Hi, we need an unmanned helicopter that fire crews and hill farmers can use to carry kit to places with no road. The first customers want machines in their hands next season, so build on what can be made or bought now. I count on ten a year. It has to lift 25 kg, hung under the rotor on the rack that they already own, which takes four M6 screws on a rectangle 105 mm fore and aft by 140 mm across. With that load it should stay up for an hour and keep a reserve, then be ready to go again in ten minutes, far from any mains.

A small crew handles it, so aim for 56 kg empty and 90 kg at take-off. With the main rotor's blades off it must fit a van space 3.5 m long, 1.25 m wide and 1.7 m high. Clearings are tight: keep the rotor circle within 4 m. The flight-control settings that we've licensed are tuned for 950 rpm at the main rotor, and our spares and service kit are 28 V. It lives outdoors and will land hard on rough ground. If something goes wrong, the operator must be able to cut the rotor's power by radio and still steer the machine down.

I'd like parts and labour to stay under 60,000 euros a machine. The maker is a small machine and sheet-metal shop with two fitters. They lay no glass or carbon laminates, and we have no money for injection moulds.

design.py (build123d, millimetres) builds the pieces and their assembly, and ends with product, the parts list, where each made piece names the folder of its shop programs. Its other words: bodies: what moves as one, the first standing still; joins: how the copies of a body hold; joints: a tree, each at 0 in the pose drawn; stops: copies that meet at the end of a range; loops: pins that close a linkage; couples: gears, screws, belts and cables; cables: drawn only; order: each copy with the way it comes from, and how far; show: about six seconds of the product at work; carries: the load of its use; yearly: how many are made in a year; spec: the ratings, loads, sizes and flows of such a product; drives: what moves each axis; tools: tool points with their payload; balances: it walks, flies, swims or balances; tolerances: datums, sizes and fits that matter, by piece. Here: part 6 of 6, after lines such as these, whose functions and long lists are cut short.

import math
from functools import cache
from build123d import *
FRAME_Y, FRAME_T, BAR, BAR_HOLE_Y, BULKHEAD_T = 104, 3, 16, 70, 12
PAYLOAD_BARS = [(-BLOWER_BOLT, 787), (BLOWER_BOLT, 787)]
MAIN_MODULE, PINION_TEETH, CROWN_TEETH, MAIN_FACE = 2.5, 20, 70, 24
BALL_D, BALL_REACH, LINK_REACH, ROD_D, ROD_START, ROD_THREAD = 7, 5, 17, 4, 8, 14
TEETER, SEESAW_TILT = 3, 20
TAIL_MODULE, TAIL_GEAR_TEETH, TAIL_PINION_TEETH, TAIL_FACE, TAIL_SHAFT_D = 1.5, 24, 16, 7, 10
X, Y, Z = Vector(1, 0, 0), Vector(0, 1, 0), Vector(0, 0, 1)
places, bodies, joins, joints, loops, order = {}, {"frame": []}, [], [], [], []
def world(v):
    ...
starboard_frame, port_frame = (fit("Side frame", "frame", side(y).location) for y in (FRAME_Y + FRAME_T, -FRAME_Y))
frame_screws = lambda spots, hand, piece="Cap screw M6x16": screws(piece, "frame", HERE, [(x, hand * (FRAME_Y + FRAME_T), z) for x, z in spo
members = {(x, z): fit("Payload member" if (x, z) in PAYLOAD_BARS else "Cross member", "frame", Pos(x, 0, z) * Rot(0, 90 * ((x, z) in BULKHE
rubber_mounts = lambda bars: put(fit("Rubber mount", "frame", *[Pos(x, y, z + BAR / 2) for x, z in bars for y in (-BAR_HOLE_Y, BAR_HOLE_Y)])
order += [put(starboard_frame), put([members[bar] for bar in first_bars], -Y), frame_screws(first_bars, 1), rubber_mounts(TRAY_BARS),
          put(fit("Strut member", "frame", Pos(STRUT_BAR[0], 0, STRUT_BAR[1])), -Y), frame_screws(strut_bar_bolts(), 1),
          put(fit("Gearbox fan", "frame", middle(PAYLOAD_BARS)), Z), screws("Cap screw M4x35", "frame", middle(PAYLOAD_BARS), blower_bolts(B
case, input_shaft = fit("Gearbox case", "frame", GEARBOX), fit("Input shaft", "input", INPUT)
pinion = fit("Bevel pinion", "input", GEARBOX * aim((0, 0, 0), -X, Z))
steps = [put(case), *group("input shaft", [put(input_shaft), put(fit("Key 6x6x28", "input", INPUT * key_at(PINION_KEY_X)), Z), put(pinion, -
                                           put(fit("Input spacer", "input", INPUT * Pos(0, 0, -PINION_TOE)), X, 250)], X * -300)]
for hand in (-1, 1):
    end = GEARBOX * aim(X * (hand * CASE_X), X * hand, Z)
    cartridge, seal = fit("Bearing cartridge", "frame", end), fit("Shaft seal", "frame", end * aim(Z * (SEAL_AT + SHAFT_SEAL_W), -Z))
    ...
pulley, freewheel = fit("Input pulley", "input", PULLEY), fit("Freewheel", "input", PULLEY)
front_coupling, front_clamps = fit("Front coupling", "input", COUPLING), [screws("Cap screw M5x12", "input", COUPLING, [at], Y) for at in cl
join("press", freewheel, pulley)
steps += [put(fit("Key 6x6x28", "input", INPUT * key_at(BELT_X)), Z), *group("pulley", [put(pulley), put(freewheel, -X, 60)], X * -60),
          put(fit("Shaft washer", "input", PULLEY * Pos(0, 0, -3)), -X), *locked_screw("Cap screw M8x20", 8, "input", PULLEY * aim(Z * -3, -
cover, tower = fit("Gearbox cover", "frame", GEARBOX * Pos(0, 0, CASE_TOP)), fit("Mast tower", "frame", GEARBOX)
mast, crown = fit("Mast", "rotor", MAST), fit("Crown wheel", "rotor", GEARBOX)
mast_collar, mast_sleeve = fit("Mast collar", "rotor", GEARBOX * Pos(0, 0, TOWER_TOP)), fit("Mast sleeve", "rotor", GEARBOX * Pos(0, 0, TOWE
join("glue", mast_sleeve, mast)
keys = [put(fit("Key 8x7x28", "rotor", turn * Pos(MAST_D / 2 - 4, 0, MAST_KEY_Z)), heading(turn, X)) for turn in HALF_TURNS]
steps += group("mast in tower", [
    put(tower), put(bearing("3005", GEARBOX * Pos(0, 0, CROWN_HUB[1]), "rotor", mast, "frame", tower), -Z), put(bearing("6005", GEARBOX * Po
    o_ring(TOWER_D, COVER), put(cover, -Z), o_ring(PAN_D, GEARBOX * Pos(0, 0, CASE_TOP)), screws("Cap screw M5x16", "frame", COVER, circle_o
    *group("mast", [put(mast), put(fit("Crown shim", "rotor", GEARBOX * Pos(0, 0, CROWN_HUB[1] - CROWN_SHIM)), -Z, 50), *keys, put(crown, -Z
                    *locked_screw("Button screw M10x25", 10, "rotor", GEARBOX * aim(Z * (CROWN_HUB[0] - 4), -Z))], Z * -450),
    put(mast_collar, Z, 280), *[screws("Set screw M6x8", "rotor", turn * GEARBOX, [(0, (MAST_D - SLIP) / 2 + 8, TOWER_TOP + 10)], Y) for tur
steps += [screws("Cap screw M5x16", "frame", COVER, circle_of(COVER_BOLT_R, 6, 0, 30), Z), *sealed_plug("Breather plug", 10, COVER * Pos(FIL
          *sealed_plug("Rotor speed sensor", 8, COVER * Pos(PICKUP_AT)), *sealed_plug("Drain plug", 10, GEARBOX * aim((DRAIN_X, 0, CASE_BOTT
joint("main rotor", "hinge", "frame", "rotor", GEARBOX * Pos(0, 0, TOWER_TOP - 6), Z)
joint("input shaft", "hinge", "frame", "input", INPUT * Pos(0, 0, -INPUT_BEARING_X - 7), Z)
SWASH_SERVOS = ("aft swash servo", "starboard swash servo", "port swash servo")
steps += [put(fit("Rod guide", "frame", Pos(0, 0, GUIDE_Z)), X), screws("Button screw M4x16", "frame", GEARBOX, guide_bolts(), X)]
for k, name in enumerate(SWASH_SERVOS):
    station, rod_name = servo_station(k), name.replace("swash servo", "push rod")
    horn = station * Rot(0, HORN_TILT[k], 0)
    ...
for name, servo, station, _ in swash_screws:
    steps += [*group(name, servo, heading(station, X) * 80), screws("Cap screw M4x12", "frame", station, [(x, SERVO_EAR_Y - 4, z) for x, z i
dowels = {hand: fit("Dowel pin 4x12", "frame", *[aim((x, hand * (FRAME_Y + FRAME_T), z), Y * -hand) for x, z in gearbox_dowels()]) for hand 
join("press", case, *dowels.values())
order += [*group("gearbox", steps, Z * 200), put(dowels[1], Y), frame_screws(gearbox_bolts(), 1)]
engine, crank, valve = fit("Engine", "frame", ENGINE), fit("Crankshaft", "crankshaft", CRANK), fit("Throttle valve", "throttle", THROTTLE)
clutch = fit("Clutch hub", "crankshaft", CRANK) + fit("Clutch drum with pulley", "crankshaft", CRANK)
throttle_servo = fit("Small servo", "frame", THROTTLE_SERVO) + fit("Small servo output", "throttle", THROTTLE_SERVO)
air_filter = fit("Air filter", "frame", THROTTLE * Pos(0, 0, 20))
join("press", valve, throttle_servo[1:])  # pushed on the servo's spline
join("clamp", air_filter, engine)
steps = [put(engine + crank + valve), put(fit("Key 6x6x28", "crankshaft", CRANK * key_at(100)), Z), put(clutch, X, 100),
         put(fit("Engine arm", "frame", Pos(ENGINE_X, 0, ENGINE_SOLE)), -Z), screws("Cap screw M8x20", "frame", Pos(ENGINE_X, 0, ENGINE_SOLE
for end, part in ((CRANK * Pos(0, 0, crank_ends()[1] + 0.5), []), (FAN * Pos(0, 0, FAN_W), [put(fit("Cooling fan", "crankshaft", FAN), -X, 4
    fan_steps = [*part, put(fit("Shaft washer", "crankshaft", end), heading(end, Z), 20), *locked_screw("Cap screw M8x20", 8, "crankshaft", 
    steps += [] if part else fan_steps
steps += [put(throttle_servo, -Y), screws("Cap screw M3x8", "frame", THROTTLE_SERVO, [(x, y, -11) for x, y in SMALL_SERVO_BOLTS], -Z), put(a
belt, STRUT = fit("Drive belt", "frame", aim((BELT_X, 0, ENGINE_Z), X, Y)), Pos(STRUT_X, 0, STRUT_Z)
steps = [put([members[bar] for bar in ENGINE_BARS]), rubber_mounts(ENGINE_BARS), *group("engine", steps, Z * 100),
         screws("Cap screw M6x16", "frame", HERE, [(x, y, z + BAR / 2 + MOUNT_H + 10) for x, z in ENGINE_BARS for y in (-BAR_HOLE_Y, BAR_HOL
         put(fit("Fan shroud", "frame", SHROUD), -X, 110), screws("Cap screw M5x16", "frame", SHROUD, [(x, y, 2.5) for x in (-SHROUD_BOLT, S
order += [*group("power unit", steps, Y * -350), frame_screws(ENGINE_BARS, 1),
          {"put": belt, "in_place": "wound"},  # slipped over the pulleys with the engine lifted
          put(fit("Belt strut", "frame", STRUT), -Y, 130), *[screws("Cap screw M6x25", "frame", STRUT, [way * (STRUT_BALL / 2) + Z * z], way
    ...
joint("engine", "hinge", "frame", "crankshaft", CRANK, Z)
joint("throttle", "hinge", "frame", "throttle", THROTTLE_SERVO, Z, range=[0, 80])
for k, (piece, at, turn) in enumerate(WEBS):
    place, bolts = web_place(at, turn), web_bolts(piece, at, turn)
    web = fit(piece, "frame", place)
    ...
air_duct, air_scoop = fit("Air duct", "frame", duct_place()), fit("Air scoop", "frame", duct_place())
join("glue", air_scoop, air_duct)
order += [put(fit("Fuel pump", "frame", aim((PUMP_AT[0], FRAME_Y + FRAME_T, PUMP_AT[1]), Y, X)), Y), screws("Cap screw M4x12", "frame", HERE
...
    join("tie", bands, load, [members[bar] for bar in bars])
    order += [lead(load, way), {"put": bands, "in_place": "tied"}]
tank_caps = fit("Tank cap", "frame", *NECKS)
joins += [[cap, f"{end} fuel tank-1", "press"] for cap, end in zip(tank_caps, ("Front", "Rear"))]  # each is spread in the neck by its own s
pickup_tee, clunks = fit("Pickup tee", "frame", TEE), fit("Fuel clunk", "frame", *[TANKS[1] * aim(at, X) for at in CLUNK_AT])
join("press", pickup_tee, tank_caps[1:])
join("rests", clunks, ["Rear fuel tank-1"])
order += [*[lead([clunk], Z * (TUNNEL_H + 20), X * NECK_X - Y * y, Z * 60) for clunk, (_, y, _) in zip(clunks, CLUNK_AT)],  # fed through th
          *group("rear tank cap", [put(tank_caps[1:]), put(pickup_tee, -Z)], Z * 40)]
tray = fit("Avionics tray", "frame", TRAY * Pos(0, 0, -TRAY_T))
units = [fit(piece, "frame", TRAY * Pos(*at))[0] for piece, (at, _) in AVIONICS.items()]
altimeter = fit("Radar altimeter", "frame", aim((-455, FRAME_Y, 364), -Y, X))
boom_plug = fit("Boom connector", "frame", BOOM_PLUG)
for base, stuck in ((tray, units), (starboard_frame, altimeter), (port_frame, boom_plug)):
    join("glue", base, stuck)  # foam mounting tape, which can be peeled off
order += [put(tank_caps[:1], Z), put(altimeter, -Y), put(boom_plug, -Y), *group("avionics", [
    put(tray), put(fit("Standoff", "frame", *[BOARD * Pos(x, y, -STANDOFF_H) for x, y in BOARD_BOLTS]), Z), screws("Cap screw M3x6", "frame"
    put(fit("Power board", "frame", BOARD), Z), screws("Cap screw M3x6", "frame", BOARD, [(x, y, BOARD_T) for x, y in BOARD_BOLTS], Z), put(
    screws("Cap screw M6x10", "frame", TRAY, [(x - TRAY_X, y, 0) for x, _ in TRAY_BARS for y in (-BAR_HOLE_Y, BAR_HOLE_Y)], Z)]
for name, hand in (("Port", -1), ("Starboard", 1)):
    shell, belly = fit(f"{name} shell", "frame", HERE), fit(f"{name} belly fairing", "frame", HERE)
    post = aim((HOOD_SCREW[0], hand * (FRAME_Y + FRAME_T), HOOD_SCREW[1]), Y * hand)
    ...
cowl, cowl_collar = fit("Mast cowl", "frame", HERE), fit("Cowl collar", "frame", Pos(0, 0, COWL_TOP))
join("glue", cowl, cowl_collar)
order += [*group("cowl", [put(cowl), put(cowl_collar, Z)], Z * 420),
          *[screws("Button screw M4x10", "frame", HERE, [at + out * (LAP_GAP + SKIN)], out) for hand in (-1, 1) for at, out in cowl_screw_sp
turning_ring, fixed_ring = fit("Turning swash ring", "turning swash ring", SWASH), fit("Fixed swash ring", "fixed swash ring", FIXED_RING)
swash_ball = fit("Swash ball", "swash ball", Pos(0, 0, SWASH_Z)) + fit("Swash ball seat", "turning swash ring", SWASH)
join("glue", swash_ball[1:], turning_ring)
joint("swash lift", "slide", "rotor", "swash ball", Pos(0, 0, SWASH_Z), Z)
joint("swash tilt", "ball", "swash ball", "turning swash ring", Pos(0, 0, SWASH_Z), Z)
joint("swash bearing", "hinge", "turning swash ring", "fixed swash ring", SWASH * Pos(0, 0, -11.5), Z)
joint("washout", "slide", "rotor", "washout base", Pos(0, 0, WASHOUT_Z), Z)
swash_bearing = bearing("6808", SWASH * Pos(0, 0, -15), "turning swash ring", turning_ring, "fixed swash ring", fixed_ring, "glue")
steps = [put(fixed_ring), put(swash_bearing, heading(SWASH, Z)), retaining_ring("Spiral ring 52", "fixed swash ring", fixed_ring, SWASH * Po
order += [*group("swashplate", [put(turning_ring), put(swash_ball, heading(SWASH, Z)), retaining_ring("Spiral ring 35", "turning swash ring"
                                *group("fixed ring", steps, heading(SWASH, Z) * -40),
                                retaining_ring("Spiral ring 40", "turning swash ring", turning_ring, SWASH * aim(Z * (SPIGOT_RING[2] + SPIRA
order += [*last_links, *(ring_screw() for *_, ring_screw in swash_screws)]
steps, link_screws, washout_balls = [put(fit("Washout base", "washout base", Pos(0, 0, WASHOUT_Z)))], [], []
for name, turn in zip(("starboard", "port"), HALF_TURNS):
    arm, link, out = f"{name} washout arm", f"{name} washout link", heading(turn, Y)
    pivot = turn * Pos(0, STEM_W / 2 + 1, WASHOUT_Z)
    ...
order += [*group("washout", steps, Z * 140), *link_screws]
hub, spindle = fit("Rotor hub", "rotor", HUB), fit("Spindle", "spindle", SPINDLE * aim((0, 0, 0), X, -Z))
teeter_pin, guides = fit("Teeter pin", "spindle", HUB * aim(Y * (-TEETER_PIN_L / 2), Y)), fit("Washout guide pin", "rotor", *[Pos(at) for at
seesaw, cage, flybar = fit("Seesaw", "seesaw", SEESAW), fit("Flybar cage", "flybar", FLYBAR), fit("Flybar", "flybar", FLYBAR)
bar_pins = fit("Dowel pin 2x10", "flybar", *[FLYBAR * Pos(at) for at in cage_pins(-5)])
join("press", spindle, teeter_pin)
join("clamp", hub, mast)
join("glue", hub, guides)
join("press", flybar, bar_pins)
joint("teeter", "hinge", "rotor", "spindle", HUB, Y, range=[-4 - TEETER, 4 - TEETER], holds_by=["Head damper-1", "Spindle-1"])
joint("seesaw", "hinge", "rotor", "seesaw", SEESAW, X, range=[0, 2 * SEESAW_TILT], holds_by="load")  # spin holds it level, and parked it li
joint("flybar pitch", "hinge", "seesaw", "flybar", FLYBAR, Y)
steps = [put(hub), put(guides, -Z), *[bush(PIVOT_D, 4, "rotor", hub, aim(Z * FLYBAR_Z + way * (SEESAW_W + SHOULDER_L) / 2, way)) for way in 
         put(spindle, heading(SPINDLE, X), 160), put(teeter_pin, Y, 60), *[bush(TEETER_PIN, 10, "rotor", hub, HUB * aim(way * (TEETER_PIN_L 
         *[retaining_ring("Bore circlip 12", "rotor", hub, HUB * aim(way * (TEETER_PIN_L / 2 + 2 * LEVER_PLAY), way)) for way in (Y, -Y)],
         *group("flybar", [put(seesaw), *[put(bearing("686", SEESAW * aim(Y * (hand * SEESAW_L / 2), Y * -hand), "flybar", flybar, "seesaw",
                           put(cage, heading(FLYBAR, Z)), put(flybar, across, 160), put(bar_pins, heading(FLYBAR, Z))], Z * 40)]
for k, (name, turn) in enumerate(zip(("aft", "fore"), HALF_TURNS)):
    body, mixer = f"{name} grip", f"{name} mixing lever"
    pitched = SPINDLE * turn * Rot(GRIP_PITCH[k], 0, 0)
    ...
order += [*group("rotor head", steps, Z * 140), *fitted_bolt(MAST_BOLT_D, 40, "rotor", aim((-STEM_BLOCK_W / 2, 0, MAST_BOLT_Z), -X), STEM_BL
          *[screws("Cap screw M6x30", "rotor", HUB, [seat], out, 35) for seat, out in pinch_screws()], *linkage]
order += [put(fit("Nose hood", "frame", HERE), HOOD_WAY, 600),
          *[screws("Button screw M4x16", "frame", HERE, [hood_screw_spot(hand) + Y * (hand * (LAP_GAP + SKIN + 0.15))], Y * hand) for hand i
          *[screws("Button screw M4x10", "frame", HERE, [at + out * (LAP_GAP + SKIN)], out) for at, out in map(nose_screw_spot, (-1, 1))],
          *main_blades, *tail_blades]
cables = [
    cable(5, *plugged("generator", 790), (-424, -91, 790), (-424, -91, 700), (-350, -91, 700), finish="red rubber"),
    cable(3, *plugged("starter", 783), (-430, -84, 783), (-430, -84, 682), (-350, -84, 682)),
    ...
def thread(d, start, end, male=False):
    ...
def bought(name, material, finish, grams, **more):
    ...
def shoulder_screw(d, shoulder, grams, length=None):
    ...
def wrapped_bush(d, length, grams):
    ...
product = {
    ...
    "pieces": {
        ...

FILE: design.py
        "Keel buffer": bought("rubber spacer 6 x 16 x 9, EPDM", "rubber", "black rubber", 2.5),
        "Keel washer": bought("rubber washer 6 x 18 x 3, EPDM", "rubber", "black rubber", 1),
        "Cap screw M6x16": {"bought": "ISO4762 M6x16"},
        "Bearing 6204 inner ring": {"bought": "BEARING 6204"},
        "Bearing 6204 outer ring": {"bought": "BEARING 6204"},
        "O-ring 55": {"bought": "ORING 55x1.5", "material": "rubber NBR"},
        "Cap screw M5x16": {"bought": "ISO4762 M5x16"},
        "Cap screw M5x12": {"bought": "ISO4762 M5x12"},
        "Cap screw M8x20": {"bought": "ISO4762 M8x20"},
        "Bearing 3005 inner ring": bought("double-row angular-contact ball bearing 3005-2RS C3, 25 x 47 x 16", "bearing steel 100Cr6", "ground steel", 35),
        "Bearing 3005 outer ring": bought("double-row angular-contact ball bearing 3005-2RS C3, 25 x 47 x 16", "bearing steel 100Cr6", "ground steel", 65),
        "Bearing 6005 inner ring": bought("deep-groove ball bearing 6005-2RS C3, 25 x 47 x 12", "bearing steel 100Cr6", "ground steel", 28),
        "Bearing 6005 outer ring": bought("deep-groove ball bearing 6005-2RS C3, 25 x 47 x 12", "bearing steel 100Cr6", "ground steel", 50),
        "O-ring 52": {"bought": "ORING 52x1.5", "material": "rubber NBR"},
        "O-ring 179": {"bought": "ORING 179x1.5", "material": "rubber NBR"},
        "Button screw M10x25": {"bought": "ISO7380 M10x25"},
        "Set screw M6x8": {"bought": "ISO4026 M6x8"},
        "Button screw M4x16": {"bought": "ISO7380 M4x16"},
        "Thin nut M4": {"bought": "ISO4035 M4"},
        "Shoulder screw 4x10": bought("shoulder screw 4 x 10 M3, thread 5 long, thread lock", "stainless steel", "stainless steel", 1.8, threads=[thread(3, (0, 0, 0), (0, 0, -5), True)]),
        "Cap screw M3x16": {"bought": "ISO4762 M3x16"},
        "Cap screw M4x12": {"bought": "ISO4762 M4x12"},
        "Cap screw M3x8": {"bought": "ISO4762 M3x8"},
        "Button screw M6x16": {"bought": "ISO7380 M6x16"},
        "Cap screw M5x20": {"bought": "ISO4762 M5x20"},
        "Cap screw M4x10": {"bought": "ISO4762 M4x10"},
        "Bearing 16287 inner ring": bought("ball bearing 16287-2RS, 16 x 28 x 7", "bearing steel 100Cr6", "ground steel", 5),
        "Bearing 16287 outer ring": bought("ball bearing 16287-2RS, 16 x 28 x 7", "bearing steel 100Cr6", "ground steel", 10),
        "Dowel pin 3x16": {"bought": "ISO2338 3x16"},
        "Bearing 6900 inner ring": {"bought": "BEARING 6900"},
        "Bearing 6900 outer ring": {"bought": "BEARING 6900"},
        "Cap screw M3x10": {"bought": "ISO4762 M3x10"},
        "Threaded rod M4x40": bought("threaded stud DIN 976 M4 x 40, A2", "stainless steel", "stainless steel", 3.2, threads=[thread(ROD_D, Z * -20, Z * 20, True)]),
        "Bearing 688 inner ring": {"bought": "BEARING 688"},
        "Bearing 688 outer ring": {"bought": "BEARING 688"},
        "Shoulder screw 4x6": bought("shoulder screw 4 x 6 M3, thread 5 long, thread lock", "stainless steel", "stainless steel", 1.8, threads=[thread(3, (0, 0, 0), (0, 0, -5), True)]),
        "Button screw M4x12": {"bought": "ISO7380 M4x12"},
        "Cap screw M3x6": {"bought": "ISO4762 M3x6"},
        "Cap screw M6x10": {"bought": "ISO4762 M6x10"},
        "Button screw M6x25": {"bought": "ISO7380 M6x25"},
        "Button screw M6x30": {"bought": "ISO7380 M6x30"},
        "Button screw M4x10": {"bought": "ISO7380 M4x10"},
        "Bearing 6808 inner ring": bought("thin section ball bearing 6808-2RS, 40 x 52 x 7", "bearing steel 100Cr6", "ground steel", 12),
        "Bearing 6808 outer ring": bought("thin section ball bearing 6808-2RS, 40 x 52 x 7", "bearing steel 100Cr6", "ground steel", 21),
        "Threaded rod M4x45": bought("threaded stud DIN 976 M4 x 45, A2", "stainless steel", "stainless steel", 3.6, threads=[thread(ROD_D, Z * -22, Z * 22, True)]),
        "Dowel pin 2x10": {"bought": "ISO2338 2x10"},
        "Bearing 686 inner ring": {"bought": "BEARING 686"},
        "Bearing 686 outer ring": {"bought": "BEARING 686"},
        "Bearing 3903 inner ring": bought("double-row angular-contact ball bearing 3903-2RS, 17 x 30 x 10", "bearing steel 100Cr6", "ground steel", 9),
        "Bearing 3903 outer ring": bought("double-row angular-contact ball bearing 3903-2RS, 17 x 30 x 10", "bearing steel 100Cr6", "ground steel", 16),
        "Shoulder screw 6x6": bought("shoulder screw 6 x 6 M5, 12.9, thread lock", "alloy steel 12.9", "blackened steel", 5, threads=[thread(5, (0, 0, 0), (0, 0, -9.5), True)]),
        "Cap screw M10x30": {"bought": "ISO4762 M10x30"},
        "Cap screw M3x25": {"bought": "ISO4762 M3x25"},
        "Bush 4x4": wrapped_bush(4, 4, 0.35),
        "Bush 6x5": wrapped_bush(6, 5, 0.8),
        "Bush 6x8": wrapped_bush(6, 8, 1.3),
        "Bush 10x10": wrapped_bush(10, 10, 2.6),
        "Shoulder screw 5x25": shoulder_screw(5, 25, 6),
        "Shoulder screw 6x10": shoulder_screw(6, 10, 6),
        "Shoulder screw 8x40": shoulder_screw(8, 40, 23),
        "Shoulder screw 12x45": shoulder_screw(12, 45, 64),
        "Shoulder screw 4x16": shoulder_screw(4, 16, 2.7, 7),
        "Washer M3": {"bought": "ISO7089 M3"},
        "Washer M4": {"bought": "ISO7089 M4"},
        "Washer M5": {"bought": "ISO7089 M5"},
        "Washer M6": {"bought": "ISO7089 M6"},
        "Washer M10": {"bought": "ISO7089 M10"},
        "Lock nut M3": {"bought": "ISO10511 M3", "finish": "blackened steel"},
        "Lock nut M4": {"bought": "ISO10511 M4", "finish": "blackened steel"},
        "Lock nut M6": {"bought": "ISO7040 M6", "finish": "blackened steel"},
        "Lock nut M10": {"bought": "ISO7040 M10", "finish": "blackened steel"},
        "Bore circlip 12": bought("internal circlip DIN 472 12 x 1", "spring steel", "blackened steel", 0.4),
        "Bore circlip 22": bought("internal circlip DIN 472 22 x 1", "spring steel", "blackened steel", 1.1),
        "Bore circlip 24": bought("internal circlip DIN 472 24 x 1.2", "spring steel", "blackened steel", 1.5),
        "Shaft circlip 12": bought("external circlip DIN 471 12 x 1", "spring steel", "blackened steel", 0.5),
        "Spiral ring 35": bought("spiral retaining ring, light series, for a 35 mm bore, 0.8 thick", "spring steel", "blackened steel", 1.2),
        "Spiral ring 40": bought("spiral retaining ring, light series, for a 40 mm shaft, 0.8 thick", "spring steel", "blackened steel", 2),
        "Spiral ring 52": bought("spiral retaining ring, light series, for a 52 mm bore, 0.8 thick", "spring steel", "blackened steel", 2.3),
        "Threaded rod M4x35": bought("threaded stud DIN 976 M4 x 35, A2", "stainless steel", "stainless steel", 2.8, threads=[thread(ROD_D, Z * -17, Z * 17, True)]),
        "Sleeve nut M5": bought("countersunk sleeve nut M5, barrel 7 x 27.5, A2", "stainless steel", "blackened steel", 6.5, threads=[thread(5, Z * -27.5, Z * -12.5)]),
        "Countersunk screw M5x16": {"bought": "ISO10642 M5x16", "finish": "blackened steel"},
        "Blade bolt shim": bought("shim ring DIN 988 12 x 18 x 1", "steel", "bright steel", 1.1),
        "Cap screw M6x30": {"bought": "ISO4762 M6x30"},
        "Dog screw M6x16": bought("set screw with dog point ISO 4028 M6 x 16, 45H", "alloy steel", "blackened steel", 2.4, threads=[thread(6, Z * 16, Z * 4, True)]),
        "Thin nut M6": {"bought": "ISO4035 M6"},
        "Bearing 6901 inner ring": {"bought": "BEARING 6901"},
        "Bearing 6901 outer ring": {"bought": "BEARING 6901"},
        "O-ring 28": {"bought": "ORING 28x1.5", "material": "rubber NBR"},
        "Gearbox fan": bought("axial fan 120 x 120 x 25, 28 V 7 W, 200 m3/h, IP68", "plastic", "black plastic", 180),
        "Wave washer": bought("wave spring washer for a 47 mm bearing, 39.2 x 46.6 x 0.6, 3.5 high when free", "spring steel", "blackened steel", 2.4),
        "Pinion shims": bought("shim rings DIN 988 37 x 47, picked for the backlash, 2 mm nominal", "steel", "bright steel", 10),
        "Crown shim": bought("shim ring DIN 988 25 x 35, picked for the backlash, 0.5 nominal", "steel", "bright steel", 1.8),
        "Fuel valve": bought("three-way petrol valve for a panel, M10, with shut-off position and dry-break fuelling coupling", "aluminium", "aluminium", 70, threads=[thread(10, (0, 0, 0), (0, 0, -18), True)]),
        "Vent valve": bought("pressure and vacuum vent valve for a petrol tank, with roll-over shut-off, for a panel, M10", "aluminium", "aluminium", 20, threads=[thread(10, (0, 0, 0), (0, 0, -18), True)]),
        "Tank pad": bought("rubber strip 20 x 4, NBR, 126 long", "rubber NBR", "black rubber", 12),
        "Drain nipple": bought("aluminium tube 6 x 0.75, 12 long", "aluminium", "aluminium", 0.4),
        "Master switch": bought("sealed locking toggle switch 28 V 5 A, master switch", "plastic", "chrome", 9, threads=[thread(6, (0, 0, 0), (0, 0, 10), True)]),
        "Clinch nut M4": {"bought": "CLINCH M4"},
        "Thin nut M10": {"bought": "ISO4035 M10"},
        "Dowel pin 4x12": {"bought": "ISO2338 4x12"},
        "Cap screw M4x35": {"bought": "ISO4762 M4x35"},
        "Cap screw M4x30": {"bought": "ISO4762 M4x30"},
        "Cap screw M6x25": {"bought": "ISO4762 M6x25"},
    },

    "bodies": bodies,
    "joins": joins,
    "joints": joints,
    "loops": loops,
    "stops": [{"joint": "seesaw", "at": angle, "between": seesaw + hub} for angle in (0, 2 * SEESAW_TILT)],
    "couples": [{"follows": "input shaft", "drive": "main rotor", "ratio": CROWN_TEETH / PINION_TEETH, "between": pinion + crown},
                {"follows": "engine", "drive": "input shaft", "between": clutch[1:] + pulley, "belt": belt[0]},
                {"follows": "tail rotor", "drive": "input shaft", "ratio": TAIL_GEAR_TEETH / TAIL_PINION_TEETH, "between": tail_pinion + tail_gear}],
    "drives": [{"joint": "main rotor", "by": engine + crank, "rated": 170, "peak": 185, "speed": 5700},
               *[{"joint": name, "by": [f"Swash servo-{k}", f"Swash servo horn-{k}"], "rated": 5, "peak": 14, "speed": 300} for k, name in enumerate(SWASH_SERVOS, 1)],
               {"joint": "tail servo", "by": tail_servo, "rated": 1.2, "peak": 3.6, "speed": 400},
               {"joint": "throttle", "by": throttle_servo, "rated": 1.2, "peak": 3.6, "speed": 400}],
    "tools": [{"on": members[PAYLOAD_BARS[1]], "at": world((PAYLOAD_BARS[1][0], 0, PAYLOAD_BARS[1][1] - BAR / 2)), "payload_kg": 25}],
    "carries": [{"on": [members[PAYLOAD_BARS[1]]], "newtons": 245}],
    "balances": True,
    "tolerances": {"together": [["Flybar cage", "Flybar"], ["Side frame", "Gearbox case"]]},  # their pin holes are reamed through both
    # Rails. Bus: 28 V, 14 A from the generator controller, behind a 30 A fuse, which also passes the starting current; two batteries of 25.2 V 8 Ah back it, each behind 20 A.
    #   Servo rail: the bus through Q1 and Q2 side by side, either of which carries it alone; 8 A running, 12 A peak. Engine rail: the bus through Q3, 2.3 A.
    #   Avionics rail: 5 V, 2 A from the servo rail through converter U1, behind a second surge suppressor.
    # Three swash servos (3 A peak, 5 A fuses), tail and throttle servo (1.2 A peak, 3 A fuses): driver and encoder are inside each;
    #   one three-core lead each (0.75 and 0.5 mm2) from its own socket brings the servo rail and the autopilot's pulse.
    # Engine: its control unit hangs on the engine rail; two high-tension leads go to the plugs, one loom to injector, crank encoder and head sensors.
    #   The fuel pump has its own socket on the engine rail; the starter-generator's three phases go to its controller. The fan is on the crankshaft.
    #   The autopilot starts the engine by a two-core lead from the board to that controller. The gearbox fan has its own socket on the engine rail.
    # Rotor speed sensor and both tank senders: 5 V behind a resetting fuse and a signal each, through the board to the autopilot's thirteen-core lead.
    # Radio, pilot's receiver, satellite receiver and altimeter: one lead each to the autopilot, which feeds them 5 V.
    # Master switch: a two-core lead to the gates of Q1 and Q2; closed, it cuts servos and avionics, so that a broken lead leaves them on.
    # Stop switch: a two-core lead to the gate of Q3; open, it cuts ignition and pump. There are no brakes.
    # Radio stop: the pilot's receiver opens Q3 too by a two-core lead, so the engine stops and the servos still fly the autorotation.
    "cables": cables,
    "order": order,
    "show": [{"move": {"throttle": 60, "seesaw": SEESAW_TILT, "teeter": -TEETER, "main rotor": 180}, "seconds": 1.5},
             {"move": {"main rotor": 540, **dict.fromkeys(SWASH_SERVOS, -19), "tail servo": 33}, "seconds": 1.2, "steady": True},
             {"move": {"main rotor": 900, **dict.fromkeys(SWASH_SERVOS, 22), "tail servo": -33}, "seconds": 1.2, "steady": True},
             {"move": {"main rotor": 1260, **dict(zip(SWASH_SERVOS, (20, -13, -3))), "tail servo": 0}, "seconds": 1.2, "steady": True},
             {"move": {"main rotor": 1620, **dict(zip(SWASH_SERVOS, (0, -16, 22)))}, "seconds": 1.2, "steady": True}],
    "spec": {"grams": 56000, "volts": 28, "use": "aircraft, outdoor", "rpm": 950},
}
